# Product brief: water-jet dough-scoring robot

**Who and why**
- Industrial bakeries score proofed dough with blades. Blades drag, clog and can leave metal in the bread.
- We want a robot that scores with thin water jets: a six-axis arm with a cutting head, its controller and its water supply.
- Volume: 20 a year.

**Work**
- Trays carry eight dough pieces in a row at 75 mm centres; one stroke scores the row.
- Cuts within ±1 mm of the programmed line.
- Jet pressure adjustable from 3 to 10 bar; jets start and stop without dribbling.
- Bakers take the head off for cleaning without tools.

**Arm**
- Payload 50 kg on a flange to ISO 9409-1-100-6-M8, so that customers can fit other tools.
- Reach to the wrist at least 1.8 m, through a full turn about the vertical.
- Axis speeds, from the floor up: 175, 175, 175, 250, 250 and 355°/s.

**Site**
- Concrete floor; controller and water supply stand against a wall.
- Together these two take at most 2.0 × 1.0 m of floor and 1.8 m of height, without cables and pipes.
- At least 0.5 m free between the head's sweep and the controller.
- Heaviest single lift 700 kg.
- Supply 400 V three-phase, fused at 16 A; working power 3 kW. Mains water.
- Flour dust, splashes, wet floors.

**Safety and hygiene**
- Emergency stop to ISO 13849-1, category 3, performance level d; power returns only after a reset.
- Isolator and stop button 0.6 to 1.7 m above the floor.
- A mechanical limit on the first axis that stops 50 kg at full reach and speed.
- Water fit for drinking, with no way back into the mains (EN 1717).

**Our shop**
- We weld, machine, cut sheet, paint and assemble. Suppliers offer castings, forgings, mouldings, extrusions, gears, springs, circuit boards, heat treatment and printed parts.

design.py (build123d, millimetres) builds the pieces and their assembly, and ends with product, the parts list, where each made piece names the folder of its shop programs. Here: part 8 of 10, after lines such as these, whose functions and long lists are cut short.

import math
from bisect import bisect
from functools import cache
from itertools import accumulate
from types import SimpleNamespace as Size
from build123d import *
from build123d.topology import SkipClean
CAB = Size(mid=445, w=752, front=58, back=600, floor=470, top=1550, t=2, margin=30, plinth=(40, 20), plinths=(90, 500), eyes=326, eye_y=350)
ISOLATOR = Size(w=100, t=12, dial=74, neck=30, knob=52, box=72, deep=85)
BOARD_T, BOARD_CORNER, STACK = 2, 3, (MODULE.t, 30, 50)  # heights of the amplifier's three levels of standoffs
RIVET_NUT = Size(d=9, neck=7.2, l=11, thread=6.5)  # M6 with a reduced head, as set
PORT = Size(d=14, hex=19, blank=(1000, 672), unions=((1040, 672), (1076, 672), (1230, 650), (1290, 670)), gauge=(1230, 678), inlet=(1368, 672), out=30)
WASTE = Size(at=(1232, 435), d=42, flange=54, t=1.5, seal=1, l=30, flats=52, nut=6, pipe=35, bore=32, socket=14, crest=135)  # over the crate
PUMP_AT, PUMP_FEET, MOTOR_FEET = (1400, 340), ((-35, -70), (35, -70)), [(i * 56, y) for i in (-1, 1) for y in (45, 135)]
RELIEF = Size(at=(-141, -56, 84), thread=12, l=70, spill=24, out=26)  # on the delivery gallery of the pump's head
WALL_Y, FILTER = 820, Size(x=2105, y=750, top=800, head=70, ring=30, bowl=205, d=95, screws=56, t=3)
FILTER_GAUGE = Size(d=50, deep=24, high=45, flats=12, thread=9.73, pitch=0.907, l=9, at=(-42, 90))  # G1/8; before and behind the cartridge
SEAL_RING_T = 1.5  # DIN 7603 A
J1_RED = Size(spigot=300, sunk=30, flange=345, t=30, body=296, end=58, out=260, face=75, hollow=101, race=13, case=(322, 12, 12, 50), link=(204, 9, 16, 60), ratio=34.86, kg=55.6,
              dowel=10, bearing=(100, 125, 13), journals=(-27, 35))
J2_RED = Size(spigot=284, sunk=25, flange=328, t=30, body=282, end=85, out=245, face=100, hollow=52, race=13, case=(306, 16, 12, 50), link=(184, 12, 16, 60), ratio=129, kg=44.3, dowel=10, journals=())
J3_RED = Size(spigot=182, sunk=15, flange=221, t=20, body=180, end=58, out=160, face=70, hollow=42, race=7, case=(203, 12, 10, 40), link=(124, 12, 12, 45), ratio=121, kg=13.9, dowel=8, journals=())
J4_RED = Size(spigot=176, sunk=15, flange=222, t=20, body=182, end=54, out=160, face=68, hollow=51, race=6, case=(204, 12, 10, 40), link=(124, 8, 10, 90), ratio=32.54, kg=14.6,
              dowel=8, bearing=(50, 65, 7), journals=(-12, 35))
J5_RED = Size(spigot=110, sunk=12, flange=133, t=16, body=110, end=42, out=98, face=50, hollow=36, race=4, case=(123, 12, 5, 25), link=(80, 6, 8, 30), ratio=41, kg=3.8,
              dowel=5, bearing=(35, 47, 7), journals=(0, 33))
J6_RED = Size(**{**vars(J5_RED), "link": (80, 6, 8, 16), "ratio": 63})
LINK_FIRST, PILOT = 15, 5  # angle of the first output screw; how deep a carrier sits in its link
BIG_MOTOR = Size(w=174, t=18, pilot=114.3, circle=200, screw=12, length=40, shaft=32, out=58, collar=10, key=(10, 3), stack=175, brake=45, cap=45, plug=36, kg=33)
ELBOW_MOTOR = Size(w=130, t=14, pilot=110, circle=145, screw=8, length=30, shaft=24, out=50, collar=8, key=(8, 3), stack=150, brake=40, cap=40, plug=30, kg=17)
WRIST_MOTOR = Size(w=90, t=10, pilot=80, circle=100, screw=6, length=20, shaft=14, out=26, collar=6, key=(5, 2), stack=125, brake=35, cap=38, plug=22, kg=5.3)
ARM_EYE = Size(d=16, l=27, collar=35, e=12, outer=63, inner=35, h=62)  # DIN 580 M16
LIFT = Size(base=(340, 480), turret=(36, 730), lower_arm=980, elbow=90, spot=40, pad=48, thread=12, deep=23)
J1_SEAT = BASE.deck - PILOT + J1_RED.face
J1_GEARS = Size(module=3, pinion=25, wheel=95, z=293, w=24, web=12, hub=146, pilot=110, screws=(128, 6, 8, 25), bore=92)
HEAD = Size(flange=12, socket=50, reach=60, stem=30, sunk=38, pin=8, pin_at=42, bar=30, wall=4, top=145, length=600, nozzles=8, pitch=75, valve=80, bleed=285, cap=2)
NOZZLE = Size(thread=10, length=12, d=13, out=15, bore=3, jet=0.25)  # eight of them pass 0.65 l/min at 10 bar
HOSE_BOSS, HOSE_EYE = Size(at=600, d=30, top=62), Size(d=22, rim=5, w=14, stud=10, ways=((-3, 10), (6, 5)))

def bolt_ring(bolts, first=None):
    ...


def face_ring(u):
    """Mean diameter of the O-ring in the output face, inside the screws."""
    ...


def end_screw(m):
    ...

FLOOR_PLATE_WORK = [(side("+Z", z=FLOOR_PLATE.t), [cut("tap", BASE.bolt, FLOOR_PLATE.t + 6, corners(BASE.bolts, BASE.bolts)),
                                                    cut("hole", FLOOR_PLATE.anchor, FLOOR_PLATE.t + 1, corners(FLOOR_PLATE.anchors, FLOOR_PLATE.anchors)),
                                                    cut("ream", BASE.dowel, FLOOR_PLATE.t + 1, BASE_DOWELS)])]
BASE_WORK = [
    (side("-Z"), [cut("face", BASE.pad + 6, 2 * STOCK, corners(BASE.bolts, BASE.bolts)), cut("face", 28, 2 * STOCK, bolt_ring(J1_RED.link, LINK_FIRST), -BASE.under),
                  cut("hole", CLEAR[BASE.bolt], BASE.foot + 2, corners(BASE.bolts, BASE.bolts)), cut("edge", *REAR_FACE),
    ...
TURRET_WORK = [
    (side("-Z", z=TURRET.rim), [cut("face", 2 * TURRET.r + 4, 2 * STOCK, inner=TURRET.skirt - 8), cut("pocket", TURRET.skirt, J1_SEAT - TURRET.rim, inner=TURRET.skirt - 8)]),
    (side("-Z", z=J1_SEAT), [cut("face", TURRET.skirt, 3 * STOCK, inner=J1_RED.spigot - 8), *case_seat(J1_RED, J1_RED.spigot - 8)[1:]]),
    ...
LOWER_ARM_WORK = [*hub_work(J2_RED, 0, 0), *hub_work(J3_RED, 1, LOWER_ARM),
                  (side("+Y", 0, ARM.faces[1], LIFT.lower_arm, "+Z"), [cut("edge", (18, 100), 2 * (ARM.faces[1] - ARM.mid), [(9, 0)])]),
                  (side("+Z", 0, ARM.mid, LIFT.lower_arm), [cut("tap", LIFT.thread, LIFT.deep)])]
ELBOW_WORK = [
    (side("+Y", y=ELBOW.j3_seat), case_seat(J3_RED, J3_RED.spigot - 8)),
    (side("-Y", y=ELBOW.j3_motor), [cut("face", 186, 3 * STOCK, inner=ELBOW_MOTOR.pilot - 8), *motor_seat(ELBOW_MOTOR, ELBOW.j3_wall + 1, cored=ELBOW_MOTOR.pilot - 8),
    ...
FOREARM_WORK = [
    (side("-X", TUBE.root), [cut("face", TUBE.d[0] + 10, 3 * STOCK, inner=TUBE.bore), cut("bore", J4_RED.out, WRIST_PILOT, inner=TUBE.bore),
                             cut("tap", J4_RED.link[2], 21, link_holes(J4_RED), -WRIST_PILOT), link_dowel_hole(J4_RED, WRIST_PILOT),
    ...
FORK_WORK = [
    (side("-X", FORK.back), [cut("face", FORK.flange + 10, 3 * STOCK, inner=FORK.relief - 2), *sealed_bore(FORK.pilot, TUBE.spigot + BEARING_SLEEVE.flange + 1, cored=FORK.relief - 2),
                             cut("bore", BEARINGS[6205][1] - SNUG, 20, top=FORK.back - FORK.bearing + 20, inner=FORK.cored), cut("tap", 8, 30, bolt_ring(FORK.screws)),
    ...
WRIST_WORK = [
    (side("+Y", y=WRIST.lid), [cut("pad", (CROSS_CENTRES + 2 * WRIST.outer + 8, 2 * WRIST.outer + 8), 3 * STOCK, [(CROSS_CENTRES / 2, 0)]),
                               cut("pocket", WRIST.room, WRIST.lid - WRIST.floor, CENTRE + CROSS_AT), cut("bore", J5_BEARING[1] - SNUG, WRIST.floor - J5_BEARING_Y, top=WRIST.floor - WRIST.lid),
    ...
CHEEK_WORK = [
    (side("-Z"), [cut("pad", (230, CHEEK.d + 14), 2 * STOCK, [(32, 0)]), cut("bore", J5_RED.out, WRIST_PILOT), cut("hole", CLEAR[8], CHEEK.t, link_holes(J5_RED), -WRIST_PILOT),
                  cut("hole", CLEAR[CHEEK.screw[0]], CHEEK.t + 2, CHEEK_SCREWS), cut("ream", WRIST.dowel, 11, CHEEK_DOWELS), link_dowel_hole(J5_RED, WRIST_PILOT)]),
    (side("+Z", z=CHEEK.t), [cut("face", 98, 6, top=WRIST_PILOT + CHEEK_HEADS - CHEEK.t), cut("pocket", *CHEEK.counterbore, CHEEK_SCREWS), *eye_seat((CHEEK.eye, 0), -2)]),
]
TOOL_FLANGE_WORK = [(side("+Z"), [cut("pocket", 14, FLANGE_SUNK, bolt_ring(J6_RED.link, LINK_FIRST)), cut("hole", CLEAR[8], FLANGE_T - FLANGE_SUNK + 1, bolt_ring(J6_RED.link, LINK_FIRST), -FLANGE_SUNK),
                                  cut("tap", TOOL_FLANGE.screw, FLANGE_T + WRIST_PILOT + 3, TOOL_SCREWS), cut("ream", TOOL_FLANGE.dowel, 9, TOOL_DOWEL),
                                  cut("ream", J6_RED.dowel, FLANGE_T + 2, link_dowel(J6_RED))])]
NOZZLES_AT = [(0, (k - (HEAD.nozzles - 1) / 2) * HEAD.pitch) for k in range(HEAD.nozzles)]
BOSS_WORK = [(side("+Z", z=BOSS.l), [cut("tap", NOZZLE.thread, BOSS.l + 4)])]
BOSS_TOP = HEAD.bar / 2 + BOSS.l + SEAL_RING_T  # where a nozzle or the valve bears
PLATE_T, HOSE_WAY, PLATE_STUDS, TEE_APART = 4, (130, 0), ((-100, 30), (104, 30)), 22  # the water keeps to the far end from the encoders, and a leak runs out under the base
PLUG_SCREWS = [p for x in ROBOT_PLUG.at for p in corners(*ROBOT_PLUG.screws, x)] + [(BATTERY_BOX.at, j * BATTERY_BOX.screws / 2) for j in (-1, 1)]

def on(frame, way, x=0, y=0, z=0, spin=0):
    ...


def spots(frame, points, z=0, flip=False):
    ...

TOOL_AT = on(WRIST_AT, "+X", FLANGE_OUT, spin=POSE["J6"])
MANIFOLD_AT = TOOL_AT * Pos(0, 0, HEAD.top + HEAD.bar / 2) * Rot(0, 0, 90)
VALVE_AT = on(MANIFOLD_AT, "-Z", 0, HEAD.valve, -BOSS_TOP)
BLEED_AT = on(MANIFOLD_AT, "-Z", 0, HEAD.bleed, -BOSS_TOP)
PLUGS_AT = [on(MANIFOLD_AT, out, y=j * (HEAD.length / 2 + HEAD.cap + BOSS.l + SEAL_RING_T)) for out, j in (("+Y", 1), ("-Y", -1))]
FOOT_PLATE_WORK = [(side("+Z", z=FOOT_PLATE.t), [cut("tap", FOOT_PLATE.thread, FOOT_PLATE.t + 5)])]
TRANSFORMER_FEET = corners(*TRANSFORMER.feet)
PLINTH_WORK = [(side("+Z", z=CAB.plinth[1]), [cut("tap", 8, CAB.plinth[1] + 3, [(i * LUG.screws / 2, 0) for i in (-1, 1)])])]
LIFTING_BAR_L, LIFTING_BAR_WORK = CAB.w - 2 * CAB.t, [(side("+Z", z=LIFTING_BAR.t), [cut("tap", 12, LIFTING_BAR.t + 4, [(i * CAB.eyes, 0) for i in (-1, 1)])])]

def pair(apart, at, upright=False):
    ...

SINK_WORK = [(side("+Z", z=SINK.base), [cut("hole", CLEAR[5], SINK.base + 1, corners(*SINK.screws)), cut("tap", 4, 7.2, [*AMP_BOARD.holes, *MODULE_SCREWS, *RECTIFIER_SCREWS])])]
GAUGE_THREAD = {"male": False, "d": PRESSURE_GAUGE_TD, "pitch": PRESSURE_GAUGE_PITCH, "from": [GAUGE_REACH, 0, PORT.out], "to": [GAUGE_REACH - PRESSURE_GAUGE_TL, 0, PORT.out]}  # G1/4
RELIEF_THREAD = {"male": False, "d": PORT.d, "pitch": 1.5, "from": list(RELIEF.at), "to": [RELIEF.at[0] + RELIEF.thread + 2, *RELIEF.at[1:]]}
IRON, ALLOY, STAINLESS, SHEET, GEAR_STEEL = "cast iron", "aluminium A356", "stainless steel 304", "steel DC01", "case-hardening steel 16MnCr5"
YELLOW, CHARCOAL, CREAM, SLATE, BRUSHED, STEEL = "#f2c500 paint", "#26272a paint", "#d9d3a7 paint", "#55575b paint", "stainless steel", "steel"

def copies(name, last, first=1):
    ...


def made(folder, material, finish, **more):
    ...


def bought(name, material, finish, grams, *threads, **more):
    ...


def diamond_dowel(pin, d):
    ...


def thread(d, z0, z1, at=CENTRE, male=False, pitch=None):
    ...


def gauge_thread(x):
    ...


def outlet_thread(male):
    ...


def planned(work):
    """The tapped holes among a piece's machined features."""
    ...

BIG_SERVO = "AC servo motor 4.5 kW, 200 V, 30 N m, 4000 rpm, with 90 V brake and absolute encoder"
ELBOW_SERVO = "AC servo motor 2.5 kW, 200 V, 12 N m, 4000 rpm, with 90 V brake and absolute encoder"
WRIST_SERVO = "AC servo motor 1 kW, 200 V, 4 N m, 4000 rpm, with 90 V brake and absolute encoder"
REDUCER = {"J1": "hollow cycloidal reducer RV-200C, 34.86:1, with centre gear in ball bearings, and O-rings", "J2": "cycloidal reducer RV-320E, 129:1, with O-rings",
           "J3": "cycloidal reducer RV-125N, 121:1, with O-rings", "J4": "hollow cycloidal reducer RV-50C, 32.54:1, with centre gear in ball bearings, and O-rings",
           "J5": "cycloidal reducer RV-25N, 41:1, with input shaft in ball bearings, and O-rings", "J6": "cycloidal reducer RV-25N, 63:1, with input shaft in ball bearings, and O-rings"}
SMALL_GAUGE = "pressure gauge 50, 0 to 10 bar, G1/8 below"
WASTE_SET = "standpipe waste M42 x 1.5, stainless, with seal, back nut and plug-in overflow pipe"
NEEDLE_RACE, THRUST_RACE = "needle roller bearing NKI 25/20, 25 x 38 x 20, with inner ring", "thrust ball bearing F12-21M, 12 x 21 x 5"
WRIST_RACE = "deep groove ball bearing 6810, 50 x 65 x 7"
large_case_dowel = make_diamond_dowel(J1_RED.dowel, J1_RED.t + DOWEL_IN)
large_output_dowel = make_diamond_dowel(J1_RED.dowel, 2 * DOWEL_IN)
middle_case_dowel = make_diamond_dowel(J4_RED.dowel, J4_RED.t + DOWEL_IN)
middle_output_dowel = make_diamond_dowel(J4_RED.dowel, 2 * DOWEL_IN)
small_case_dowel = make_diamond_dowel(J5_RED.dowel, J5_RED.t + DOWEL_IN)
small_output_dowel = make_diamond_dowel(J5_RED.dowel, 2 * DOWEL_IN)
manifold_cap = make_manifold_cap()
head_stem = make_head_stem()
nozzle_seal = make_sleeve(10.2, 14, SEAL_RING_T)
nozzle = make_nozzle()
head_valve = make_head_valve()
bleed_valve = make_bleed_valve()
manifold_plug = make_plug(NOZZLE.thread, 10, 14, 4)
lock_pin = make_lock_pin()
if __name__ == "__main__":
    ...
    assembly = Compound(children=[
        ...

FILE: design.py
        *[at * manifold_cap for at in [on(MANIFOLD_AT, "+Y", y=HEAD.length / 2), on(MANIFOLD_AT, "-Y", y=-HEAD.length / 2)]],  # Manifold cap
        TOOL_AT * head_stem,  # Head stem-1
        *[at * nozzle_seal for at in [*spots(MANIFOLD_AT, NOZZLES_AT, BOSS_TOP - SEAL_RING_T), *(port * Pos(0, 0, -SEAL_RING_T) for port in (VALVE_AT, BLEED_AT, *PLUGS_AT))]],  # Nozzle seal
        *[at * nozzle for at in spots(MANIFOLD_AT, NOZZLES_AT, BOSS_TOP)],  # Nozzle
        VALVE_AT * head_valve,  # Head valve-1
        BLEED_AT * bleed_valve,  # Bleed valve-1
        *[at * manifold_plug for at in PLUGS_AT],  # Manifold plug
        on(TOOL_AT, "+X", HEAD.socket / 2, 0, HEAD.pin_at) * lock_pin,  # Lock pin-1
    ])

    product = {
        "name": "Water-jet dough scoring robot",
        "yearly": 20,
        "pieces": {
            "Long rail": made("long_rail", STAINLESS, BRUSHED),
            "Cross rail": made("cross_rail", STAINLESS, BRUSHED),
            "End rail": made("end_rail", STAINLESS, BRUSHED),
            "Leg": made("leg", STAINLESS, BRUSHED),
            "Foot plate": made("foot_plate", STAINLESS, BRUSHED, threads=planned(FOOT_PLATE_WORK)),
            "Seat plate": made("seat_plate", STAINLESS, BRUSHED),
            "Cabinet lug": made("cabinet_lug", STAINLESS, BRUSHED),
            "Foot nut": {"bought": "ISO4035 M16", "finish": "stainless steel"},
            "Levelling stud": {"bought": "levelling foot M16 x 80, base 80, 800 kg", "material": "zinc steel", "finish": "zinc steel", "grams": 188.6, "threads": [{"male": True, "d": 16, "pitch": 2, "from": [0, 0, 0], "to": [0, 0, 80]}]},
            "Levelling base": {"bought": "levelling foot M16 x 80, base 80, 800 kg", "material": "pa6", "finish": "black plastic", "grams": 29.9},
            "Cabinet floor": made("cabinet_floor", SHEET, CREAM),
            "Plinth": made("plinth", "mild steel S235", CHARCOAL, threads=planned(PLINTH_WORK)),
            "Wrapper": made("wrapper", SHEET, CREAM),
            "Clinch nut M5": {"bought": "CLINCH M5"},
            "Clinch nut M4": {"bought": "CLINCH M4"},
            "Partition": made("partition", SHEET, CREAM),
            "Clinch standoff": {"bought": "STANDOFF M4x12"},
            "Earth stud": {"bought": "STUD M6x16"},
            "Earth tag": bought("toothed ring terminal 4 mm2, M6", "copper", "chrome", 2),
            "Earth nut": {"bought": "ISO4032 M6", "finish": "stainless steel"},
            "Front frame": made("front_frame", SHEET, CREAM),
            "Lock ramp": made("lock_ramp", SHEET, CREAM),
            "Hinge pin": {"bought": "weld-on lift-off hinge 13 x 80, drop profile, 45 kg a pair", "material": "mild steel S235", "finish": "#d9d3a7 paint", "grams": 49},
            "Roof": made("roof", SHEET, CREAM),
            "Lifting bar": made("lifting_bar", "mild steel S235", CREAM, threads=planned(LIFTING_BAR_WORK)),
            "Eye bolt": {"bought": "eye bolt DIN580 M12, 340 kg, steel C15E, zinc-plated", "material": "forged steel C15E", "finish": "zinc steel", "grams": 163, "threads": [{"male": True, "d": 12, "pitch": 1.75, "from": [0, 0, -20.5], "to": [0, 0, 0]}]},
            "Left grommet": bought("membrane grommet for a 40 hole, 2 mm sheet, for one cable", "rubber EPDM", "black rubber", 9),
            "Right grommet": bought("membrane grommet for a 40 hole, 2 mm sheet, for three cables", "rubber EPDM", "black rubber", 9),
            "Top grommet": bought("membrane grommet for a 40 hole, 2 mm sheet, for two cables", "rubber EPDM", "black rubber", 9),
            "Grommet": bought("open panel grommet for a 40 hole, 2 mm sheet", "rubber EPDM", "black rubber", 7),
            "Transformer": bought("three-phase transformer 400 V / 200 V, 7.5 kVA, Dyn, with star point terminal, earth lug, thermostat and fused outlets of 230 V 2 A and 90 V DC 3 A", "steel", "#6b5a3a paint", 62000, thread(8, 0, 12, TRANSFORMER_FEET)),
            "Transformer screw": {"bought": "ISO4762 M8x12", "finish": "blackened steel"},
            "Braking resistor": bought("braking resistor 16 ohm 400 W, with thermostat", "aluminium", "aluminium", 900),
            "Gear screw": {"bought": "ISO7380 M4x8", "finish": "zinc steel"},
            "Heat sink": made("heat_sink", "aluminium 6063-T6", "aluminium", threads=planned(SINK_WORK)),
            "Sink gasket": made("sink_gasket", "foam", "black rubber"),
            "Main power module": bought("intelligent power module, three-phase bridge, 600 V 200 A", "PBT-GF30", "black plastic", 150),
            "Power module": bought("intelligent power module, three-phase bridge, 600 V 75 A", "PBT-GF30", "black plastic", 60),
            "Module screw": {"bought": "ISO7380 M4x10", "finish": "zinc steel"},
            "Rectifier": bought("three-phase bridge rectifier module, 800 V 100 A", "PBT-GF30", "black plastic", 90),
            "Rectifier screw": {"bought": "ISO7380 M4x16", "finish": "zinc steel"},
            "Short standoff": bought("hexagon standoff M4 x 12, male and female", "brass", "brass", 4, thread(4, 0, -6, male=True), thread(4, STACK[0], STACK[0] - 8)),
            "Power board": made("power_board", "FR4", "green"),
            "Middle standoff": bought("hexagon standoff M4 x 30, male and female", "brass", "brass", 10, thread(4, 0, -6, male=True), thread(4, STACK[1], STACK[1] - 8)),
            "Link board": made("link_board", "FR4", "green"),
            "Long standoff": bought("hexagon standoff M4 x 50, male and female", "brass", "brass", 16, thread(4, 0, -6, male=True), thread(4, STACK[2], STACK[2] - 8)),
            "Control board": made("control_board", "FR4", "green"),
            "Heat sink screw": {"bought": "ISO4762 M5x16", "finish": "blackened steel"},
            "Main board": made("main_board", "FR4", "green"),
            "Stop board": made("stop_board", "FR4", "green"),
            "Power supply": {"bought": "enclosed power supply 24 V 150 W, 6.5 A, 159 x 97 x 30", "material": "aluminium", "finish": "aluminium", "grams": 480, "threads": [{"male": False, "d": 3, "pitch": 0.5, "from": [-58.5, -38.5, 0], "to": [-58.5, -38.5, 3]}, {"male": False, "d": 3, "pitch": 0.5, "from": [-58.5, 38.5, 0], "to": [-58.5, 38.5, 3]}, {"male": False, "d": 3, "pitch": 0.5, "from": [58.5, -38.5, 0], "to": [58.5, -38.5, 3]}, {"male": False, "d": 3, "pitch": 0.5, "from": [58.5, 38.5, 0], "to": [58.5, 38.5, 3]}]},
            "Power supply cover": {"bought": "enclosed power supply 24 V 150 W, 6.5 A, 159 x 97 x 30", "material": "pc", "finish": "clear", "grams": 2},
            "Supply screw": {"bought": "ISO7380 M3x4", "finish": "zinc steel"},
            "Circuit breaker": bought("three-pole transformer protection breaker 400 V, 10 to 16 A, set to 11 A", "PA6", "light grey plastic", 380),
            "Contactor": bought("three-pole contactor 400 V 32 A with auxiliary contacts 1 NO and 1 NC (mirror contact, IEC 60947-4-1), coil 24 V 2.4 W", "PA6", "dark grey plastic", 430),
            "Pump starter": bought("compact motor starter 200 V with overload and short-circuit release 0.6 to 2.4 A, coil 24 V 2.4 W", "PA6", "dark grey plastic", 520),
            "Secondary breaker": bought("three-pole circuit breaker 240 V 20 A, curve D", "PA6", "light grey plastic", 380),
            "Gland": {"bought": "cable gland M32 x 1.5, cable 11 to 21 mm, nylon, IP68", "material": "pa6", "finish": "black plastic", "grams": 16.7, "threads": [{"male": True, "d": 32, "pitch": 1.5, "from": [0, 0, 1], "to": [0, 0, -9]}]},
            "Gland seal": {"bought": "cable gland M32 x 1.5, cable 11 to 21 mm, nylon, IP68", "material": "rubber", "finish": "black", "grams": 5},
            "Gland dome": {"bought": "cable gland M32 x 1.5, cable 11 to 21 mm, nylon, IP68", "material": "pa6", "finish": "black plastic", "grams": 10.1},
            "Gland nut": {"bought": "cable gland M32 x 1.5, cable 11 to 21 mm, nylon, IP68", "material": "pa6", "finish": "light grey", "grams": 5.5, "threads": [{"male": False, "d": 32, "pitch": 1.5, "from": [0, 0, -2], "to": [0, 0, -9]}]},
            "Rear cover": made("rear_cover", SHEET, CREAM),
            "Fan": {"bought": "mains axial fan 120 x 120 x 38, 230 V, 160 m3/h", "material": "die-cast aluminium", "finish": "black paint", "grams": 341},
            "Fan rotor": {"bought": "mains axial fan 120 x 120 x 38, 230 V, 160 m3/h", "material": "steel hub with pa6 blades", "finish": "dark grey plastic", "grams": 209},
            "Fan leads": {"bought": "mains axial fan 120 x 120 x 38, 230 V, 160 m3/h", "material": "copper wire in pvc", "finish": "black plastic", "grams": 0.3},
            "Fan screw": {"bought": "TAPPING 4.8x13", "finish": "zinc steel"},
            "Air hood": bought("splash-proof filter hood for a 120 mm fan, stainless, with mat", STAINLESS, BRUSHED, 350),
            "Hood screw": {"bought": "ISO7380 M5x10", "finish": "stainless steel"},
            "Cap screw": {"bought": "ISO7380 M5x10", "finish": "blackened steel"},
            "Lower gasket": made("lower_gasket", "foam", "black rubber"),
            "Upper gasket": made("upper_gasket", "foam", "black rubber"),
            "Hinge ring": {"bought": "weld-on lift-off hinge 13 x 80, drop profile, 45 kg a pair", "material": "brass", "finish": "brass", "grams": 0.6},
            "Door": made("door", SHEET, CREAM),
            "Hinge top": {"bought": "weld-on lift-off hinge 13 x 80, drop profile, 45 kg a pair", "material": "mild steel S235", "finish": "#d9d3a7 paint", "grams": 31},
            "Operator panel": made("operator_panel", SHEET, SLATE),
            "Pendant hook": made("pendant_hook", "mild steel S235", "black paint"),
            "Bright plate": made("bright_plate", STAINLESS, BRUSHED),
            "Meter blank": made("meter_blank", SHEET, SLATE),
            "Panel screw": {"bought": "ISO7380 M4x10", "finish": "stainless steel"},
            "Card cover": made("card_cover", "PA12", "#5d5f63 plastic"),
            "Card cover screw": {"bought": "TAPPING 3.9x13", "finish": "zinc steel"},
            "Mode switch": {"bought": "panel key switch 22 mm, 3 positions, maintained, 5 NO", "material": "pa6", "finish": "black plastic", "grams": 12, "threads": [{"male": True, "d": 22, "pitch": 1.5, "from": [0, 0, -2], "to": [0, 0, -16]}]},
            "Mode switch lock": {"bought": "panel key switch 22 mm, 3 positions, maintained, 5 NO", "material": "zinc alloy", "finish": "chrome", "grams": 24},
            "Mode switch nut": {"bought": "panel key switch 22 mm, 3 positions, maintained, 5 NO", "material": "pa6", "finish": "grey plastic", "grams": 2.5, "threads": [{"male": False, "d": 22, "pitch": 1.5, "from": [0, 0, -2], "to": [0, 0, -6.87]}]},
            "Mode switch contacts": {"bought": "panel key switch 22 mm, 3 positions, maintained, 5 NO", "material": "pa6", "finish": "grey plastic", "grams": 31},
            "Push button": bought("lit push button 16 mm, square, 24 V, 2 NO", "PA6", "black plastic", 12, thread(16, 0, -20, male=True, pitch=1)),
            "Reset lens": bought("lit push button 16 mm, square, 24 V, 2 NO", "PC", "#8fd6e8 plastic", 2),
            "Start lens": bought("lit push button 16 mm, square, 24 V, 2 NO", "PC", "#bfe8c4 plastic", 2),
            "Push button nut": bought("lit push button 16 mm, square, 24 V, 2 NO", "PA6", "black plastic", 0.4, thread(16, 0, 3, pitch=1)),
            "Lamp": {"bought": "panel indicator lamp 16 mm, LED, 24 V DC, red", "material": "brass, nickel-plated", "finish": "nickel", "grams": 22.1, "threads": [{"male": True, "d": 16, "pitch": 1, "from": [0, 0, 0], "to": [0, 0, -24]}]},
            "Lamp leads": {"bought": "panel indicator lamp 16 mm, LED, 24 V DC, red", "material": "copper in pvc", "finish": "black plastic", "grams": 0.63},
            "Fault lens": {"bought": "panel indicator lamp 16 mm, LED, 24 V DC, red", "material": "pc", "finish": "red plastic", "grams": 0.39},
            "Power lens": {"bought": "panel indicator lamp 16 mm, LED, 24 V DC, red", "material": "pc", "finish": "white plastic", "grams": 0.39},
            "Lamp nut": {"bought": "panel indicator lamp 16 mm, LED, 24 V DC, red", "material": "brass, nickel-plated", "finish": "nickel", "grams": 2.4, "threads": [{"male": False, "d": 16, "pitch": 1, "from": [0, 0, -2], "to": [0, 0, -4.5]}]},
            "Stop disc": bought("yellow backing disc 60 for a 22 mm stop button", "PVC", "#e8dc28 plastic", 1.6),
            "Stop button body": {"bought": "emergency stop button 22 mm, 40 mm head, twist release, 2 NC", "material": "pa6", "finish": "black plastic", "grams": 14, "threads": [{"male": True, "d": 22, "pitch": 1.5, "from": [0, 0, -13], "to": [0, 0, -0.5]}]},
            "Stop button head": {"bought": "emergency stop button 22 mm, 40 mm head, twist release, 2 NC", "material": "pa6", "finish": "red plastic", "grams": 14},
            "Stop button nut": {"bought": "emergency stop button 22 mm, 40 mm head, twist release, 2 NC", "material": "pa6", "finish": "grey plastic", "grams": 4, "threads": [{"male": False, "d": 22, "pitch": 1.5, "from": [0, 0, -8.122], "to": [0, 0, -2.024]}]},
            "Stop button contacts": {"bought": "emergency stop button 22 mm, 40 mm head, twist release, 2 NC", "material": "pa6", "finish": "grey plastic", "grams": 28},
            "Isolator plate": bought("door-mounted rotary isolator, three poles, 400 V 40 A, with detent", "PA6", "black plastic", 110, thread(ISOLATOR.neck, 0, -14, male=True, pitch=1.5)),
            "Isolator knob": bought("door-mounted rotary isolator, three poles, 400 V 40 A, with detent", "PA6", "black plastic", 55),
            "Isolator switch": bought("door-mounted rotary isolator, three poles, 400 V 40 A, with detent", "PA6", "grey plastic", 420, thread(ISOLATOR.neck, -CAB.t, -15, pitch=1.5)),
            "Lock barrel": {"bought": "cam lock 19 x 30, cam 40, 2 keys, keyed alike", "material": "zinc die-cast", "finish": "chrome", "grams": 28.9, "threads": [{"male": True, "d": 19, "pitch": 1, "from": [0, 0, 0], "to": [0, 0, -30]}]},
            "Lock nut": {"bought": "cam lock 19 x 30, cam 40, 2 keys, keyed alike", "material": "zinc steel", "finish": "zinc steel", "grams": 3.2, "threads": [{"male": False, "d": 19, "pitch": 1, "from": [0, 0, -2], "to": [0, 0, -5]}]},
            "Cable saddle": bought("cable saddle with M6 insert", "PA6", "black plastic", 7, thread(6, 0, 14)),
            "Saddle screw": {"bought": "ISO7380 M6x12", "finish": "blackened steel"},
            "Lock plug": {"bought": "cam lock 19 x 30, cam 40, 2 keys, keyed alike", "material": "zinc die-cast, with a zinc steel cam", "finish": "zinc steel", "grams": 34.1},
            "Hatch": made("hatch", SHEET, CREAM),
            "Hatch screw": {"bought": "ISO7380 M4x8", "finish": "blackened steel"},
            "Cabinet screw": {"bought": "ISO4762 M8x20", "finish": "stainless steel"},
            "Tray": made("tray", STAINLESS, BRUSHED),
            "Post": made("post", STAINLESS, BRUSHED),
            "Top rail": made("top_rail", STAINLESS, BRUSHED),
            "Rivet nut": bought("blind rivet nut M6, reduced head, sheet 0.5-3, stainless", "stainless steel 304", BRUSHED, 3, thread(6, RIVET_NUT.thread - RIVET_NUT.l, -RIVET_NUT.l)),
            "Tank shell": made("tank_shell", STAINLESS, BRUSHED),
            "Tank front": made("tank_front", STAINLESS, BRUSHED),
            "Tank back": made("tank_back", STAINLESS, BRUSHED),
            "Unit lid": made("unit_lid", STAINLESS, BRUSHED),
            "Union": bought("bulkhead union M14 x 1.5 for 10 mm hose, 16 bar", "stainless steel 316", BRUSHED, 35, thread(PORT.d, 0, -18, male=True, pitch=1.5)),
            "Tank seal": bought("sealing ring DIN 7603 A 14 x 18 x 1.5, PTFE", "PTFE", "white plastic", 0.3),
            "Throttle union": bought("bulkhead union M14 x 1.5 for 10 mm hose, with a 0.7 orifice, 16 bar", "stainless steel 316", BRUSHED, 42, thread(PORT.d, 0, -18, male=True, pitch=1.5)),
            "Level switch": bought("optical level switch M14 x 1.5 for drinking water, 24 V 0.5 A, closed when wet", "stainless steel 316", BRUSHED, 40, thread(PORT.d, 0, -18, male=True, pitch=1.5)),
            "Drain cock": bought("bulkhead ball valve M14 x 1.5 for 10 mm hose, T handle, 16 bar", "stainless steel 316", BRUSHED, 85, thread(PORT.d, 0, -18, male=True, pitch=1.5)),
            "Drain cock handle": bought("bulkhead ball valve M14 x 1.5 for 10 mm hose, T handle, 16 bar", "PA6", "red plastic", 4),
            "Blanking plug": bought("blanking plug M14 x 1.5", "stainless steel 316", BRUSHED, 34, thread(PORT.d, 0, -18, male=True, pitch=1.5)),
            "Gauge elbow": bought("bulkhead elbow M14 x 1.5 with G1/4 socket", "stainless steel 316", BRUSHED, 80, thread(PORT.d, 0, -18, male=True, pitch=1.5), [GAUGE_THREAD]),
            "Inlet elbow": bought("bulkhead elbow M14 x 1.5 with press socket 15", "stainless steel 316", BRUSHED, 85, thread(PORT.d, 0, -18, male=True, pitch=1.5)),
            "Float valve": bought("float valve M14 x 1.5 for drinking water", "PP", "white plastic", 90, thread(PORT.d, 0, 20, male=True, pitch=1.5)),
            "Bulkhead nut": bought("bulkhead nut M14 x 1.5, stainless", "stainless steel 316", BRUSHED, 6, thread(PORT.d, 0, 5, pitch=1.5)),
            "Waste seal": bought(WASTE_SET, "PTFE", "white plastic", 2),
            "Tank waste": bought(WASTE_SET, "stainless steel 316", BRUSHED, 135, thread(WASTE.d, 0, -WASTE.l, male=True, pitch=1.5)),
            "Waste nut": bought(WASTE_SET, "stainless steel 316", BRUSHED, 45, thread(WASTE.d, 0, WASTE.nut, pitch=1.5)),
            "Standpipe": bought(WASTE_SET, "stainless steel 316", BRUSHED, 185),
            "Tank lid": made("tank_lid", STAINLESS, BRUSHED),
            "Pump motor": {"bought": "IEC foot motor 71 B3, 0.37 kW, 1370 rpm, 200 V three-phase, 2 A", "material": "aluminium", "finish": "grey paint", "grams": 4080},
            "Pump motor cowl": {"bought": "IEC foot motor 71 B3, 0.37 kW, 1370 rpm, 200 V three-phase, 2 A", "material": "mild steel", "finish": "black paint", "grams": 180},
            "Pump motor shaft": {"bought": "IEC foot motor 71 B3, 0.37 kW, 1370 rpm, 200 V three-phase, 2 A", "material": "steel C45", "finish": "steel", "grams": 1740, "threads": [{"male": False, "d": 5, "pitch": 0.8, "from": [0, 0, 30], "to": [0, 0, 20]}]},
            "Motor nut": {"bought": "ISO4032 M6", "finish": "stainless steel"},
            "Motor bolt": {"bought": "ISO4762 M6x20", "finish": "stainless steel"},
            "Pump": bought("triplex plunger pump, 2 l/min, 16 bar, hollow shaft 14, stainless head", "aluminium", "#2a4f8f paint", 3200, thread(6, 0, 16, PUMP_FEET), [RELIEF_THREAD]),
            "Pump crank": bought("triplex plunger pump, 2 l/min, 16 bar, hollow shaft 14, stainless head", "steel", STEEL, 250),
            "Relief valve": bought("pressure relief valve M14 x 1.5 for 10 mm hose, set to 13 bar, 6 l/min", "stainless steel 316", BRUSHED, 210, thread(PORT.d, 0, -RELIEF.thread, male=True, pitch=1.5)),
            "Pump screw": {"bought": "ISO4762 M6x16", "finish": "stainless steel"},
            "Fine filter": bought("water filter, 5 micron, 16 bar, stainless housing", "stainless steel 316", BRUSHED, 2400, thread(8, 0, 14)),
            "Regulator": bought("water pressure regulator with bypass, 2 to 12 bar", "stainless steel 316", BRUSHED, 900, thread(8, 0, 14)),
            "Line unit screw": {"bought": "ISO4762 M8x12", "finish": "stainless steel"},
            "End panel": made("end_panel", STAINLESS, BRUSHED),
            "Side panel": made("side_panel", STAINLESS, BRUSHED),
            "Unit screw": {"bought": "ISO7380 M6x16", "finish": "stainless steel"},
            "Gauge stem": {"bought": "pressure gauge 63, 0 to 16 bar, G1/4 below, wetted parts stainless", "material": "stainless steel 316", "finish": "stainless steel", "grams": 36, "threads": [{"male": True, "d": 13.16, "pitch": 1.337, "from": [0, 0, 0], "to": [0, 0, -11]}]},
            "Gauge case": {"bought": "pressure gauge 63, 0 to 16 bar, G1/4 below, wetted parts stainless", "material": "mild steel S235", "finish": "stainless steel", "grams": 77},
            "Gauge dial": {"bought": "pressure gauge 63, 0 to 16 bar, G1/4 below, wetted parts stainless", "material": "aluminium", "finish": "white paint", "grams": 3.8},
            "Gauge pointer": {"bought": "pressure gauge 63, 0 to 16 bar, G1/4 below, wetted parts stainless", "material": "aluminium", "finish": "black paint", "grams": 0.37},
            "Inlet pipe": made("inlet_pipe", "stainless steel 316", BRUSHED),
            "Pipe elbow": bought("press elbow 15, 90 degrees, stainless", "stainless steel 316", BRUSHED, 45),
            "Riser": made("riser", "stainless steel 316", BRUSHED),
            "Wall pipe": made("wall_pipe", "stainless steel 316", BRUSHED),
            "Pipe clip": bought("pipe clip 15 with wall stand-off, stainless", "stainless steel 304", BRUSHED, 110),
            "Hose adapter": bought("press adapter 15 to 10 mm hose, stainless", "stainless steel 316", BRUSHED, 40),
            "Filter head": bought("water filter housing, 10 inch, with 50 micron cartridge", "PP", "#9c8a55 plastic", 420, thread(6, 0, -16, pair(FILTER.screws, (0, 0))),
                                  gauge_thread(FILTER_GAUGE.at[0]), outlet_thread(False)),
            "Filter bowl": bought("water filter housing, 10 inch, with 50 micron cartridge", "SAN", "#c9a247 plastic", 330),
            "Filter bracket": made("filter_bracket", STAINLESS, BRUSHED),
            "Filter screw": {"bought": "ISO7380 M6x16", "finish": "stainless steel"},
            "Filter cross": bought("cross M10 x 1 with G1/8 gauge port, drain plug and 10 mm push-in socket, stainless", "stainless steel 316", BRUSHED, 140, gauge_thread(FILTER_GAUGE.at[1]), outlet_thread(True)),
            "Filter gauge": bought(SMALL_GAUGE, "stainless steel 304", "stainless steel", 75, thread(FILTER_GAUGE.thread, 0, -FILTER_GAUGE.l, male=True, pitch=FILTER_GAUGE.pitch)),
            "Filter dial": bought(SMALL_GAUGE, "aluminium", "white paint", 4),
            "Crate": bought("Euro stacking crate 600 x 400 x 320", "PP", "#8a8c8b plastic", 2400),
            "Floor plate": made("floor_plate", "mild steel S235", CHARCOAL, threads=planned(FLOOR_PLATE_WORK)),
            "Floor cover": made("floor_cover", STAINLESS, BRUSHED),
            "Turret": made("turret", IRON, YELLOW, threads=planned(TURRET_WORK)),
            "Cable tube seal": bought("rotary shaft seal 80 x 100 x 10, type A, nbr", "rubber NBR", "black rubber", 56),
            "J1 reducer case": bought(REDUCER["J1"], "steel", "blackened steel", 230 * J1_RED.kg),
            "J1 reducer carrier": bought(REDUCER["J1"], "steel", STEEL, 658 * J1_RED.kg, thread(J1_RED.link[2], J1_RED.face, J1_RED.face - 2.2 * J1_RED.link[2], bolt_ring(J1_RED.link, LINK_FIRST))),
            "J1 reducer input": bought(REDUCER["J1"], "steel", STEEL, 60 * J1_RED.kg, thread(8, J1_SEAT - J1_GEARS.z, J1_SEAT - J1_GEARS.z + 18, bolt_ring(J1_GEARS.screws))),
            "J1 main bearing": bought(REDUCER["J1"], "steel", "chrome", 19 * J1_RED.kg),
            "J1 reducer seal": bought(REDUCER["J1"], "rubber NBR", "black rubber", 2 * J1_RED.kg),
            "J1 input bearing": bought(REDUCER["J1"], "steel", "chrome", 6 * J1_RED.kg),
            "J1 case ring": bought(REDUCER["J1"], "rubber NBR", "black rubber", J1_RED.spigot / 80),
            "J1 face ring": bought(REDUCER["J1"], "rubber NBR", "black rubber", face_ring(J1_RED) / 80),
            "J1 wheel": made("j1_wheel", GEAR_STEEL, STEEL),
            "J1 wheel screw": {"bought": "ISO4762 M8x25", "finish": "blackened steel"},
            "J1 case screw": {"bought": "ISO4762 M12x50", "finish": "blackened steel"},
            "Large case dowel": diamond_dowel(large_case_dowel, J1_RED.dowel),
            "Large output dowel": diamond_dowel(large_output_dowel, J1_RED.dowel),
            "Stop slider": made("stop_slider", "alloy steel 42CrMo4", "blackened steel"),
            "Crush tube": made("crush_tube", "mild steel S235", "zinc steel"),
            "Stop cover": made("stop_cover", "structural steel S355", CHARCOAL),
            "Stop cover screw": {"bought": "ISO10642 M10x30", "finish": "blackened steel"},
            "Arm eye": bought("eye bolt DIN580 M16, 700 kg, steel C15E, zinc-plated", "forged steel C15E", "zinc steel", 280, thread(ARM_EYE.d, -ARM_EYE.l, 0, male=True)),
            "Lifting plug": bought("screw plug M12 with collar and hexagon socket", "steel", "zinc steel", 14, thread(LIFT.thread, 0, -12, male=True)),
            "Base dowel": {"bought": "ISO2338 12x40"},
            "Base": made("base", IRON, CHARCOAL, threads=planned(BASE_WORK)),
            "Cable tube": made("cable_tube", "steel C45", "blackened steel"),
            "J1 output screw": {"bought": "ISO4762 M16x60", "finish": "blackened steel"},
            "Base bolt": {"bought": "ISO4762 M20x55", "finish": "blackened steel"},
            "Connector plate": made("connector_plate", "mild steel S235", CHARCOAL, threads=thread(4, PLATE_T, 0, PLUG_SCREWS)),
            "Hose tee": bought("bulkhead Y fitting M14 x 1.5 for 10 mm hose, 16 bar", "stainless steel 316", BRUSHED, 95, thread(PORT.d, 0, -18, male=True, pitch=1.5)),
            "Connector plate screw": {"bought": "ISO4762 M6x12", "finish": "blackened steel"},
            "Signal connector": bought("keyed heavy-duty connector with hood, size 10 B, 42 poles, 10 A, 250 V", "aluminium", "#8b8e90 paint", 460),
            "Upper axes connector": bought("keyed heavy-duty connector with hood, size 10 B, 18 poles, 16 A, 500 V, and a leading earth contact", "aluminium", "#8b8e90 paint", 460),
            "Robot connector": bought("keyed heavy-duty connector with hood, size 10 B, 6 poles of 40 A, 690 V, 12 of 10 A, and a leading earth contact", "aluminium", "#8b8e90 paint", 480),
            "Battery box": bought("encoder battery box with four 1.5 V cells", "ABS", "black plastic", 190),
            "Connector screw": {"bought": "ISO4762 M4x8", "finish": "blackened steel"},
            "Main motor ring": {"bought": "ORING 114x2"},
            "Main motor stator": bought(BIG_SERVO, "steel", "#1b1b1d paint", 568 * BIG_MOTOR.kg),
            "Main motor rotor": bought(BIG_SERVO, "steel", STEEL, 230 * BIG_MOTOR.kg, thread(end_screw(BIG_MOTOR), BIG_MOTOR.out, BIG_MOTOR.out - 2.5 * end_screw(BIG_MOTOR))),
            "Main motor bearing": bought(BIG_SERVO, "steel", "chrome", 2 * BIG_MOTOR.kg),
            "Main motor brake": bought(BIG_SERVO, "steel", "#1b1b1d paint", 170 * BIG_MOTOR.kg),
            "Main motor encoder": bought(BIG_SERVO, "PBT-GF30", "#c4161c plastic", 30 * BIG_MOTOR.kg),
            "J1 pinion": made("j1_pinion", GEAR_STEEL, STEEL),
            "Large end washer": bought("shaft end washer 10.5 x 44 x 4", "steel", "blackened steel", 45),
            "Large pinion screw": {"bought": "ISO4762 M10x25", "finish": "blackened steel"},
            "Cable bracket": made("cable_bracket", "mild steel S235", CHARCOAL),
            "Main motor screw": {"bought": "ISO4762 M12x40", "finish": "blackened steel"},
            "Turret clamp": bought("split multi-cable grommet for a 76 hole in 4 mm sheet, with collar, for 14 lines of 5 to 16 mm", "rubber EPDM", "black rubber", 100),
            "Wide band": bought("worm-drive hose clip DIN 3017, 60 to 80 x 12", "stainless steel", "stainless steel", 32),
            "Bundle clamp": bought("split multi-cable grommet for a 46 hole in 5 mm sheet, with collar, for 10 lines of 5 to 10 mm", "rubber EPDM", "black rubber", 40),
            "Clamp band": bought("worm-drive hose clip DIN 3017, 32 to 50 x 12", "stainless steel", "stainless steel", 25),
            "J2 reducer case": bought(REDUCER["J2"], "steel", "blackened steel", 230 * J2_RED.kg),
            "J2 reducer carrier": bought(REDUCER["J2"], "steel", STEEL, 670 * J2_RED.kg, thread(J2_RED.link[2], J2_RED.face, J2_RED.face - 2.2 * J2_RED.link[2], bolt_ring(J2_RED.link, LINK_FIRST))),
            "J2 reducer input": bought(REDUCER["J2"], "steel", STEEL, 60 * J2_RED.kg),
            "J2 main bearing": bought(REDUCER["J2"], "steel", "chrome", 19 * J2_RED.kg),
            "J2 reducer seal": bought(REDUCER["J2"], "rubber NBR", "black rubber", 2 * J2_RED.kg),
            "J2 case ring": bought(REDUCER["J2"], "rubber NBR", "black rubber", J2_RED.spigot / 80),
            "J2 face ring": bought(REDUCER["J2"], "rubber NBR", "black rubber", face_ring(J2_RED) / 80),
            "J2 case screw": {"bought": "ISO4762 M12x50", "finish": "blackened steel"},
            "Grease nipple": {"bought": "grease nipple M6, DIN 71412 A, straight", "material": "zinc steel", "finish": "zinc steel", "grams": 3.1, "threads": [{"male": True, "d": 6, "pitch": 1, "from": [0, 0, -5.5], "to": [0, 0, 0]}]},
            "Grease plug": bought("hexagon socket screw plug M6 with sealing coat", "zinc steel", "zinc steel", 2.8, thread(6, 0, -6, male=True)),

            "Lower arm": made("lower_arm", IRON, YELLOW, threads=planned(LOWER_ARM_WORK)),
            "Port bush": bought("split multi-cable plug for a 56 port, with collar, for 10 lines of 5 to 10 mm", "rubber EPDM", "black rubber", 70),
            "J2 output screw": {"bought": "ISO4762 M16x60", "finish": "blackened steel"},
            "Hollow shaft": made("hollow_shaft", "steel C45", "blackened steel"),
            "Steady bearing": bought("drawn cup needle bearing HK1214 2RS, 12 x 18 x 14, sealed and greased for life", "case-hardened sheet steel", "bright steel", 12),
            "Rear hollow shaft": made("rear_hollow_shaft", "steel C45", "blackened steel"),
            "Needle bearing cup": {"bought": "drawn cup needle bearing HK1210, 12 x 16 x 10", "material": "case-hardened sheet steel", "finish": "bright steel", "grams": 2.53},
            "Needle bearing needles": {"bought": "drawn cup needle bearing HK1210, 12 x 16 x 10", "material": "bearing steel 100Cr6 needles in a steel cage", "finish": "bright steel", "grams": 2.07},
            "Front shaft bearing inner ring": {"bought": "BEARING 6205"},
            "Front shaft bearing outer ring": {"bought": "BEARING 6205"},
            "Large mitre gear": bought("hardened mitre gear, module 2, 22 teeth, bore 22", "steel", "blackened steel", 150),
            "Mitre gear stud": bought("grooved pin with round head ISO 8746 4 x 10", "steel", "blackened steel", 1.4),
            "Inner shaft": made("inner_shaft", "hardened shaft steel", STEEL),
            "Small mitre gear": bought("hardened mitre gear, module 1.5, 18 teeth, bore 12", "steel", "blackened steel", 32),
            "Small mitre pin": bought("slotted spring pin ISO 8752 4 x 20, heavy duty", "spring steel", "blackened steel", 1.2),
            "Thrust bearing shaft washer": bought(THRUST_RACE, "bearing steel 100Cr6", "bright steel", 3.8),
            "Thrust bearing housing washer": bought(THRUST_RACE, "bearing steel 100Cr6", "bright steel", 2.4),
            "Thrust washer": bought("bronze thrust washer 12.2 x 20 x 1", "sintered bronze", "bronze", 1.5),
            "End shim": bought("shim ring DIN 988 12 x 18 x 1", "hardened steel", "bright steel", 1.1),
            "Wrist fork": made("wrist_fork", IRON, YELLOW, threads=planned(FORK_WORK)),
            "Bearing sleeve": made("bearing_sleeve", "aluminium 6061-T6", "aluminium"),
            "Shaft seal": bought("rotary shaft seal 28 x 40 x 7, type A, nbr", "rubber NBR", "black rubber", 19),
            "Root seal": bought("rotary shaft seal 28 x 52 x 7, type A, nbr", "rubber NBR", "black rubber", 28),
            "Forearm": made("forearm", ALLOY, YELLOW, threads=planned(FOREARM_WORK)),
            "Fork screw": {"bought": "ISO4762 M8x30", "finish": "blackened steel"},
            "Fork ring": {"bought": "ORING 60x2"},
            "Fork dowel": {"bought": "ISO2338 6x20"},
            "J4 reducer case": bought(REDUCER["J4"], "steel", "blackened steel", 230 * J4_RED.kg),
            "J4 reducer carrier": bought(REDUCER["J4"], "steel", STEEL, 658 * J4_RED.kg),
            "J4 reducer input": bought(REDUCER["J4"], "steel", STEEL, 60 * J4_RED.kg),
            "J4 main bearing": bought(REDUCER["J4"], "steel", "chrome", 19 * J4_RED.kg),
            "J4 reducer seal": bought(REDUCER["J4"], "rubber NBR", "black rubber", 2 * J4_RED.kg),
            "J4 input bearing": bought(REDUCER["J4"], "steel", "chrome", 6 * J4_RED.kg),
            "J4 case ring": bought(REDUCER["J4"], "rubber NBR", "black rubber", J4_RED.spigot / 80),
            "J4 face ring": bought(REDUCER["J4"], "rubber NBR", "black rubber", face_ring(J4_RED) / 80),
            "J4 output screw": {"bought": "ISO4762 M10x90", "finish": "blackened steel"},
            "Bonded seal": bought("bonded seal M10, 10.7 x 16 x 1.5, nitrile, 400 bar", "steel", "zinc steel", 1.1),
            "Middle case dowel": diamond_dowel(middle_case_dowel, J4_RED.dowel),
            "Middle output dowel": diamond_dowel(middle_output_dowel, J4_RED.dowel),
            "Rear shaft bearing inner ring": bought(NEEDLE_RACE, "bearing steel 100Cr6", "bright steel", 26),
            "Rear shaft bearing outer ring": bought(NEEDLE_RACE, "bearing steel 100Cr6", "bright steel", 54),
            "J4 wheel": made("j4_wheel", GEAR_STEEL, STEEL),
            "Wheel spacer": bought("spacer sleeve 25.1 x 28 x 19", "steel", STEEL, 18),
            "J5 wheel": made("j5_wheel", GEAR_STEEL, STEEL),
            "Wheel stud": bought("grooved pin with round head ISO 8746 4 x 12", "steel", "blackened steel", 1.6),
            "Coupling": made("coupling", "steel C45", STEEL),
            "Coupling pin": bought("slotted spring pin ISO 8752 4 x 24, heavy duty", "spring steel", "blackened steel", 1.4),
            "Elbow casing": made("elbow_casing", ALLOY, YELLOW, threads=planned(ELBOW_WORK)),
            "J4 case screw": {"bought": "ISO4762 M10x40", "finish": "blackened steel"},
            "Wrist motor ring": {"bought": "ORING 80x2"},
            "Wrist motor stator": bought(WRIST_SERVO, "steel", "#1b1b1d paint", 568 * WRIST_MOTOR.kg),
            "Wrist motor rotor": bought(WRIST_SERVO, "steel", STEEL, 230 * WRIST_MOTOR.kg, thread(end_screw(WRIST_MOTOR), WRIST_MOTOR.out, WRIST_MOTOR.out - 2.5 * end_screw(WRIST_MOTOR))),
            "Wrist motor bearing": bought(WRIST_SERVO, "steel", "chrome", 2 * WRIST_MOTOR.kg),
            "Wrist motor brake": bought(WRIST_SERVO, "steel", "#1b1b1d paint", 170 * WRIST_MOTOR.kg),
            "Wrist motor encoder": bought(WRIST_SERVO, "PBT-GF30", "#c4161c plastic", 30 * WRIST_MOTOR.kg),
            "J4 pinion": made("j4_pinion", GEAR_STEEL, STEEL),
            "Pinion bearing inner ring": {"bought": "BEARING 6805"},
            "Pinion bearing outer ring": {"bought": "BEARING 6805"},
            "Small end washer": bought("shaft end washer 5.3 x 18 x 2", "steel", "blackened steel", 3.6),
            "Small pinion screw": {"bought": "ISO4762 M5x12", "finish": "blackened steel"},
            "Wrist motor screw": {"bought": "ISO4762 M6x20", "finish": "blackened steel"},
            "J5 pinion": made("j5_pinion", GEAR_STEEL, STEEL),
            "J3 reducer case": bought(REDUCER["J3"], "steel", "blackened steel", 230 * J3_RED.kg),
            "J3 reducer carrier": bought(REDUCER["J3"], "steel", STEEL, 670 * J3_RED.kg, thread(J3_RED.link[2], J3_RED.face, J3_RED.face - 2.2 * J3_RED.link[2], bolt_ring(J3_RED.link, LINK_FIRST))),
            "J3 reducer input": bought(REDUCER["J3"], "steel", STEEL, 60 * J3_RED.kg),
            "J3 main bearing": bought(REDUCER["J3"], "steel", "chrome", 19 * J3_RED.kg),
            "J3 reducer seal": bought(REDUCER["J3"], "rubber NBR", "black rubber", 2 * J3_RED.kg),
            "J3 case ring": bought(REDUCER["J3"], "rubber NBR", "black rubber", J3_RED.spigot / 80),
            "J3 face ring": bought(REDUCER["J3"], "rubber NBR", "black rubber", face_ring(J3_RED) / 80),
            "J3 case screw": {"bought": "ISO4762 M10x40", "finish": "blackened steel"},
            "Elbow motor stator": bought(ELBOW_SERVO, "steel", "#1b1b1d paint", 568 * ELBOW_MOTOR.kg),
            "Elbow motor rotor": bought(ELBOW_SERVO, "steel", STEEL, 230 * ELBOW_MOTOR.kg, thread(end_screw(ELBOW_MOTOR), ELBOW_MOTOR.out, ELBOW_MOTOR.out - 2.5 * end_screw(ELBOW_MOTOR))),
            "Elbow motor bearing": bought(ELBOW_SERVO, "steel", "chrome", 2 * ELBOW_MOTOR.kg),
            "Elbow motor brake": bought(ELBOW_SERVO, "steel", "#1b1b1d paint", 170 * ELBOW_MOTOR.kg),
            "Elbow motor encoder": bought(ELBOW_SERVO, "PBT-GF30", "#c4161c plastic", 30 * ELBOW_MOTOR.kg),
            "Elbow motor screw": {"bought": "ISO4762 M8x30", "finish": "blackened steel"},
            "Elbow motor ring": {"bought": "ORING 110x2"},
            "Elbow bracket": made("elbow_bracket", "mild steel S235", CHARCOAL),
            "Elbow bracket screw": {"bought": "ISO4762 M8x20", "finish": "blackened steel"},
            "Loop guide": made("loop_guide", "mild steel S235", CHARCOAL),
            "Guide screw": {"bought": "ISO4762 M10x45", "finish": "blackened steel"},
            "J5 reducer case": bought(REDUCER["J5"], "steel", "blackened steel", 230 * J5_RED.kg),
            "J5 reducer carrier": bought(REDUCER["J5"], "steel", STEEL, 658 * J5_RED.kg, thread(J5_RED.link[2], J5_RED.face, J5_RED.face - 2.2 * J5_RED.link[2], bolt_ring(J5_RED.link, LINK_FIRST))),
            "J5 reducer input": bought(REDUCER["J5"], "steel", STEEL, 60 * J5_RED.kg),
            "J5 main bearing": bought(REDUCER["J5"], "steel", "chrome", 19 * J5_RED.kg),
            "J5 reducer seal": bought(REDUCER["J5"], "rubber NBR", "black rubber", 2 * J5_RED.kg),
            "J5 input bearing": bought(REDUCER["J5"], "steel", "chrome", 6 * J5_RED.kg),
            "J5 case ring": bought(REDUCER["J5"], "rubber NBR", "black rubber", J5_RED.spigot / 80),
            "J5 face ring": bought(REDUCER["J5"], "rubber NBR", "black rubber", face_ring(J5_RED) / 80),
            "Input mitre gear": bought("hardened mitre gear, module 2, 22 teeth, bore 22, pin hole at 36", "steel", "blackened steel", 150),
            "Large mitre pin": bought("slotted spring pin ISO 8752 4 x 30, heavy duty", "spring steel", "blackened steel", 1.8),
            "J5 case screw": {"bought": "ISO4762 M5x25", "finish": "blackened steel"},
            "Small case dowel": diamond_dowel(small_case_dowel, J5_RED.dowel),
            "Small output dowel": diamond_dowel(small_output_dowel, J5_RED.dowel),
            "Wrist housing": made("wrist_housing", IRON, YELLOW, threads=planned(WRIST_WORK)),
            "Wrist seal": bought("rotary shaft seal 50 x 62 x 5, type A, nbr", "rubber NBR", "black rubber", 10),
            "Wrist bearing inner ring": bought(WRIST_RACE, "bearing steel 100Cr6", "bright steel", 18),
            "Wrist bearing outer ring": bought(WRIST_RACE, "bearing steel 100Cr6", "bright steel", 34),
            "Cheek dowel": {"bought": "ISO2338 6x20"},
            "Wrist cheek": made("wrist_cheek", IRON, YELLOW, threads=planned(CHEEK_WORK)),
            "J5 output screw": {"bought": "ISO4762 M8x30", "finish": "blackened steel"},
            "Cheek screw": {"bought": "ISO4762 M10x30", "finish": "blackened steel"},
            "Cross shaft": made("cross_shaft", GEAR_STEEL, STEEL),
            "Cross shaft bearing inner ring": {"bought": "BEARING 6202"},
            "Cross shaft bearing outer ring": {"bought": "BEARING 6202"},
            "Bearing spacer": bought("spacer sleeve 15.2 x 20 x 22", "steel", STEEL, 23),
            "Outer spacer": bought("spacer sleeve 30 x 34.9 x 22", "steel", STEEL, 43),
            "Fork set screw": {"bought": "ISO4026 M6x16", "finish": "blackened steel"},
            "Wrist set screw": {"bought": "ISO4026 M6x6", "finish": "blackened steel"},
            "J6 reducer case": bought(REDUCER["J6"], "steel", "blackened steel", 230 * J6_RED.kg),
            "J6 reducer carrier": bought(REDUCER["J6"], "steel", STEEL, 658 * J6_RED.kg, thread(J6_RED.link[2], J6_RED.face, J6_RED.face - 2.2 * J6_RED.link[2], bolt_ring(J6_RED.link, LINK_FIRST))),
            "J6 reducer input": bought(REDUCER["J6"], "steel", STEEL, 60 * J6_RED.kg),
            "J6 main bearing": bought(REDUCER["J6"], "steel", "chrome", 19 * J6_RED.kg),
            "J6 reducer seal": bought(REDUCER["J6"], "rubber NBR", "black rubber", 2 * J6_RED.kg),
            "J6 input bearing": bought(REDUCER["J6"], "steel", "chrome", 6 * J6_RED.kg),
            "J6 case ring": bought(REDUCER["J6"], "rubber NBR", "black rubber", J6_RED.spigot / 80),
            "J6 face ring": bought(REDUCER["J6"], "rubber NBR", "black rubber", face_ring(J6_RED) / 80),
            "J6 case screw": {"bought": "ISO4762 M5x25", "finish": "blackened steel"},
            "Wrist gasket": made("wrist_gasket", "rubber NBR", "black rubber"),
            "Wrist lid": made("wrist_lid", "mild steel S235", YELLOW),
            "Wrist lid screw": {"bought": "ISO4762 M4x12", "finish": "blackened steel"},
            "Tool flange": made("tool_flange", "steel C45", "blackened steel", threads=planned(TOOL_FLANGE_WORK)),
            "J6 output screw": {"bought": "ISO4762 M8x16", "finish": "blackened steel"},
            "Hose eye": bought("screw-in hose clamp M8, with a split rubber insert for 10 and 5 mm", "PA6", "black plastic", 14, thread(8, 0, -HOSE_EYE.stud, male=True)),
            "J3 output screw": {"bought": "ISO4762 M12x45", "finish": "blackened steel"},
            "Shoulder cap": made("shoulder_cap", SHEET, YELLOW),
            "Elbow cap": made("elbow_cap", SHEET, YELLOW),
            "Tool dowel": {"bought": "ISO2338 8x16"},
            "Head adapter": made("head_adapter", STAINLESS, BRUSHED),
            "Adapter screw": {"bought": "ISO4762 M8x20", "finish": "stainless steel"},
            "Manifold": made("manifold", STAINLESS, BRUSHED),
            "Manifold boss": made("manifold_boss", STAINLESS, BRUSHED, threads=planned(BOSS_WORK)),
            "Manifold cap": made("manifold_cap", STAINLESS, BRUSHED),
            "Head stem": made("head_stem", STAINLESS, BRUSHED),
            "Nozzle seal": bought("sealing ring DIN 7603 A 10 x 14 x 1.5, PTFE", "PTFE", "white plastic", 0.3),
            "Nozzle": bought("solid-stream water nozzle, M10, sapphire orifice 0.25, with 1 bar check valve", "stainless steel 303", BRUSHED, 18, thread(NOZZLE.thread, 0, -NOZZLE.length, male=True)),
            "Head valve": bought("water solenoid valve 2/2, 24 V 4 W, 16 bar, M10, 10 mm hose", "stainless steel 316", "black plastic", 160, thread(NOZZLE.thread, 0, -NOZZLE.length, male=True)),
            "Bleed valve": bought("manual bleed valve M10, 16 bar", "stainless steel 316", BRUSHED, 22, thread(NOZZLE.thread, 0, -NOZZLE.length, male=True)),
            "Manifold plug": bought("hexagon socket screw plug DIN 908 M10, stainless", "stainless steel 316", BRUSHED, 10, thread(NOZZLE.thread, 0, -10, male=True)),
            "Lock pin": bought("ball lock pin 8 x 50, stainless", "stainless steel 420", BRUSHED, 45),
        },
        "bodies": {
            "frame": [],
            "door": [
                "Door-1", "Hinge top-1", "Hinge top-2", *copies("Clinch nut M4", 26, 18), "Earth stud-12", "Earth tag-12", "Earth nut-12", "Operator panel-1",
                "Pendant hook-1", "Bright plate-1", "Meter blank-1", *copies("Panel screw", 9), "Card cover-1", "Card cover screw-1", "Card cover screw-2",
                "Mode switch-1", "Mode switch lock-1", "Mode switch nut-1", "Mode switch contacts-1", "Push button-1", "Push button-2", "Reset lens-1", "Start lens-1",
                "Push button nut-1", "Push button nut-2", "Lamp-1", "Lamp-2", "Lamp leads-1", "Lamp leads-2", "Fault lens-1", "Power lens-1", "Lamp nut-1", "Lamp nut-2",
                "Stop disc-1", "Stop button body-1", "Stop button nut-1", "Stop button contacts-1", "Isolator plate-1", "Isolator switch-1", "Lock barrel-1", "Lock nut-1",
                *copies("Cable saddle", 3), *copies("Saddle screw", 3),
            ],
            "stop button": ["Stop button head-1"],
            "isolator": ["Isolator knob-1"],
            "lock": ["Lock plug-1"],
            "drain cock": ["Drain cock handle-1"],
            "pump": ["Pump motor shaft-1", "Pump crank-1"],
            "gauge": ["Gauge pointer-1"],
            "stop slider": ["Stop slider-1", *copies("Crush tube", 2)],
            "turret": [
                "Turret-1", "Cable tube seal-1", "J1 reducer case-1", "J1 main bearing-1", "J1 main bearing-2", "J1 reducer seal-1", *copies("J1 case screw", 12),
                "Main motor stator-1", "Main motor bearing-1", "Main motor brake-1", "Main motor encoder-1", "Cable bracket-1", "Cable bracket-2",
                *copies("Main motor screw", 4), "Turret clamp-1", "J2 reducer case-1", "J2 main bearing-1", "J2 main bearing-2", "J2 reducer seal-1",
                *copies("J2 case screw", 16), "Main motor stator-2", "Main motor bearing-2", "Main motor brake-2", "Main motor encoder-2",
                *copies("Main motor screw", 8, 5), "Grease nipple-1", "Grease nipple-2",
                "Grease plug-1", "Grease plug-2", "J1 case ring-1", "J2 case ring-1", *copies("Large case dowel", 2), *copies("Main motor ring", 2), "Arm eye-5", "Wide band-1",
            ],
            "J1 input": ["J1 reducer input-1", "J1 wheel-1", *copies("J1 wheel screw", 6)],
            "J1 rotor": ["Main motor rotor-1", "J1 pinion-1", "Large end washer-1", "Large pinion screw-1"],
            "lower arm": [
                "J2 reducer carrier-1", "Lower arm-1", "Port bush-1", "Port bush-2", *copies("J2 output screw", 12), "J3 reducer carrier-1",
                *copies("J3 output screw", 12), "Shoulder cap-1", *copies("Cap screw", 12, 9), "Elbow cap-1", *copies("Cap screw", 16, 13),
                "J2 face ring-1", "J3 face ring-1", "Large output dowel-2", "Middle output dowel-2", *copies("Clamp band", 2), "Lifting plug-1",
            ],
            "J2 rotor": ["J2 reducer input-1", "Main motor rotor-2", "Large pinion screw-2"],
            "J5 shaft": [
                "Hollow shaft-1", "Steady bearing-1", "Rear hollow shaft-1", *copies("Needle bearing cup", 3), *copies("Needle bearing needles", 3),
                "Front shaft bearing inner ring-1", "Large mitre gear-1", "Mitre gear stud-1", "Mitre gear stud-2", "Rear shaft bearing inner ring-1", "Wheel spacer-1",
                "J5 wheel-1", "Wheel stud-1", "Wheel stud-2", "Thrust bearing housing washer-1",
            ],
            "forearm": [
                "Front shaft bearing outer ring-1", "Wrist fork-1", "Bearing sleeve-1", "Shaft seal-1", "Forearm-1", *copies("Fork screw", 8), "J4 reducer carrier-1",
                "Root seal-1", *copies("J4 output screw", 8), *copies("Bonded seal", 8), "J5 reducer case-1", "J5 main bearing-1", "J5 main bearing-2", "J5 reducer seal-1", *copies("J5 case screw", 12),
                "Cross shaft bearing outer ring-1", "Outer spacer-1", "Cross shaft bearing outer ring-2", "Fork set screw-1", "Grease nipple-5", "Hose eye-1", "Wrist bearing inner ring-1",
                "Grease plug-5", "Fork ring-1", "Fork dowel-1", *copies("J4 input bearing", 2), "J4 face ring-1", "Middle output dowel-1", "J5 case ring-1", "Small case dowel-1",
            ],
            "J6 shaft": [
                "Inner shaft-1", "Small mitre gear-1", "Small mitre pin-1", "Thrust bearing shaft washer-1", "Thrust washer-1", "End shim-1", "Coupling-1", "Coupling pin-1",
                "Wrist motor rotor-3",
            ],
            "elbow": [
                "J4 reducer case-1", "J4 main bearing-1", "J4 main bearing-2", "J4 reducer seal-1", "Elbow casing-1", *copies("J4 case screw", 12), "Wrist motor stator-1",
                "Wrist motor bearing-1", "Wrist motor brake-1", "Wrist motor encoder-1", *copies("Wrist motor screw", 4), "Wrist motor stator-2", "Wrist motor brake-2",
                "Wrist motor encoder-2", *copies("Wrist motor screw", 8, 5), "Wrist motor stator-3", "Wrist motor brake-3", "Wrist motor encoder-3",
                *copies("Wrist motor screw", 12, 9), "J3 reducer case-1", "J3 main bearing-1", "J3 main bearing-2", "J3 reducer seal-1", *copies("J3 case screw", 10),
                "Elbow motor stator-1", "Elbow motor bearing-1", "Elbow motor brake-1", "Elbow motor encoder-1", *copies("Elbow motor screw", 4), "Grease nipple-3",
                "Grease nipple-4", "Grease plug-3", "Grease plug-4", "J3 case ring-1", "J4 case ring-1", *copies("Middle case dowel", 2), *copies("Wrist motor ring", 3),
                "Elbow motor ring-1", *copies("Pinion bearing outer ring", 2), "Elbow bracket-1", *copies("Elbow bracket screw", 2), *copies("Bundle clamp", 2), "Hose eye-2",
                "Loop guide-1", *copies("Guide screw", 2), *copies("Clamp band", 4, 3), "Lifting plug-2",
            ],
            "J4 input": ["J4 reducer input-1", "Rear shaft bearing outer ring-1", "J4 wheel-1"],
            "J4 rotor": ["Wrist motor rotor-1", "J4 pinion-1", "Pinion bearing inner ring-1", "Small end washer-1", "Small pinion screw-1"],
            "J5 rotor": ["Wrist motor rotor-2", "J5 pinion-1", "Pinion bearing inner ring-2", "Small end washer-2", "Small pinion screw-2"],
            "J5 drag": ["Wrist motor bearing-2"],
            "J6 drag": ["Wrist motor bearing-3"],
            "J3 rotor": ["J3 reducer input-1", "Elbow motor rotor-1", "Large pinion screw-3"],
            "wrist": [
                "J5 reducer carrier-1", "Wrist housing-1", "Wrist seal-1", "Cheek dowel-1", "Cheek dowel-2", "Wrist cheek-1", *copies("J5 output screw", 6),
                *copies("Cheek screw", 4), "Cross shaft bearing outer ring-3", "Outer spacer-2", "Cross shaft bearing outer ring-4", "Wrist set screw-1",
                "J6 reducer case-1", "J6 main bearing-1", "J6 main bearing-2", "J6 reducer seal-1", *copies("J6 case screw", 12), "Wrist lid-1",
                *copies("Wrist lid screw", 8), "Wrist gasket-1", *copies("J5 input bearing", 2), "J5 face ring-1", "Small output dowel-1", "J6 case ring-1", "Small case dowel-2",
                "Grease nipple-6", "Grease plug-6", "Hose eye-3", "Wrist bearing outer ring-1",
            ],
            "J5 input": ["J5 reducer input-1", "Input mitre gear-1", "Large mitre pin-1"],
            "first cross shaft": [
                "Cross shaft-1", "Cross shaft bearing inner ring-1", "Bearing spacer-1", "Cross shaft bearing inner ring-2", "Small mitre gear-2", "Small mitre pin-2",
            ],
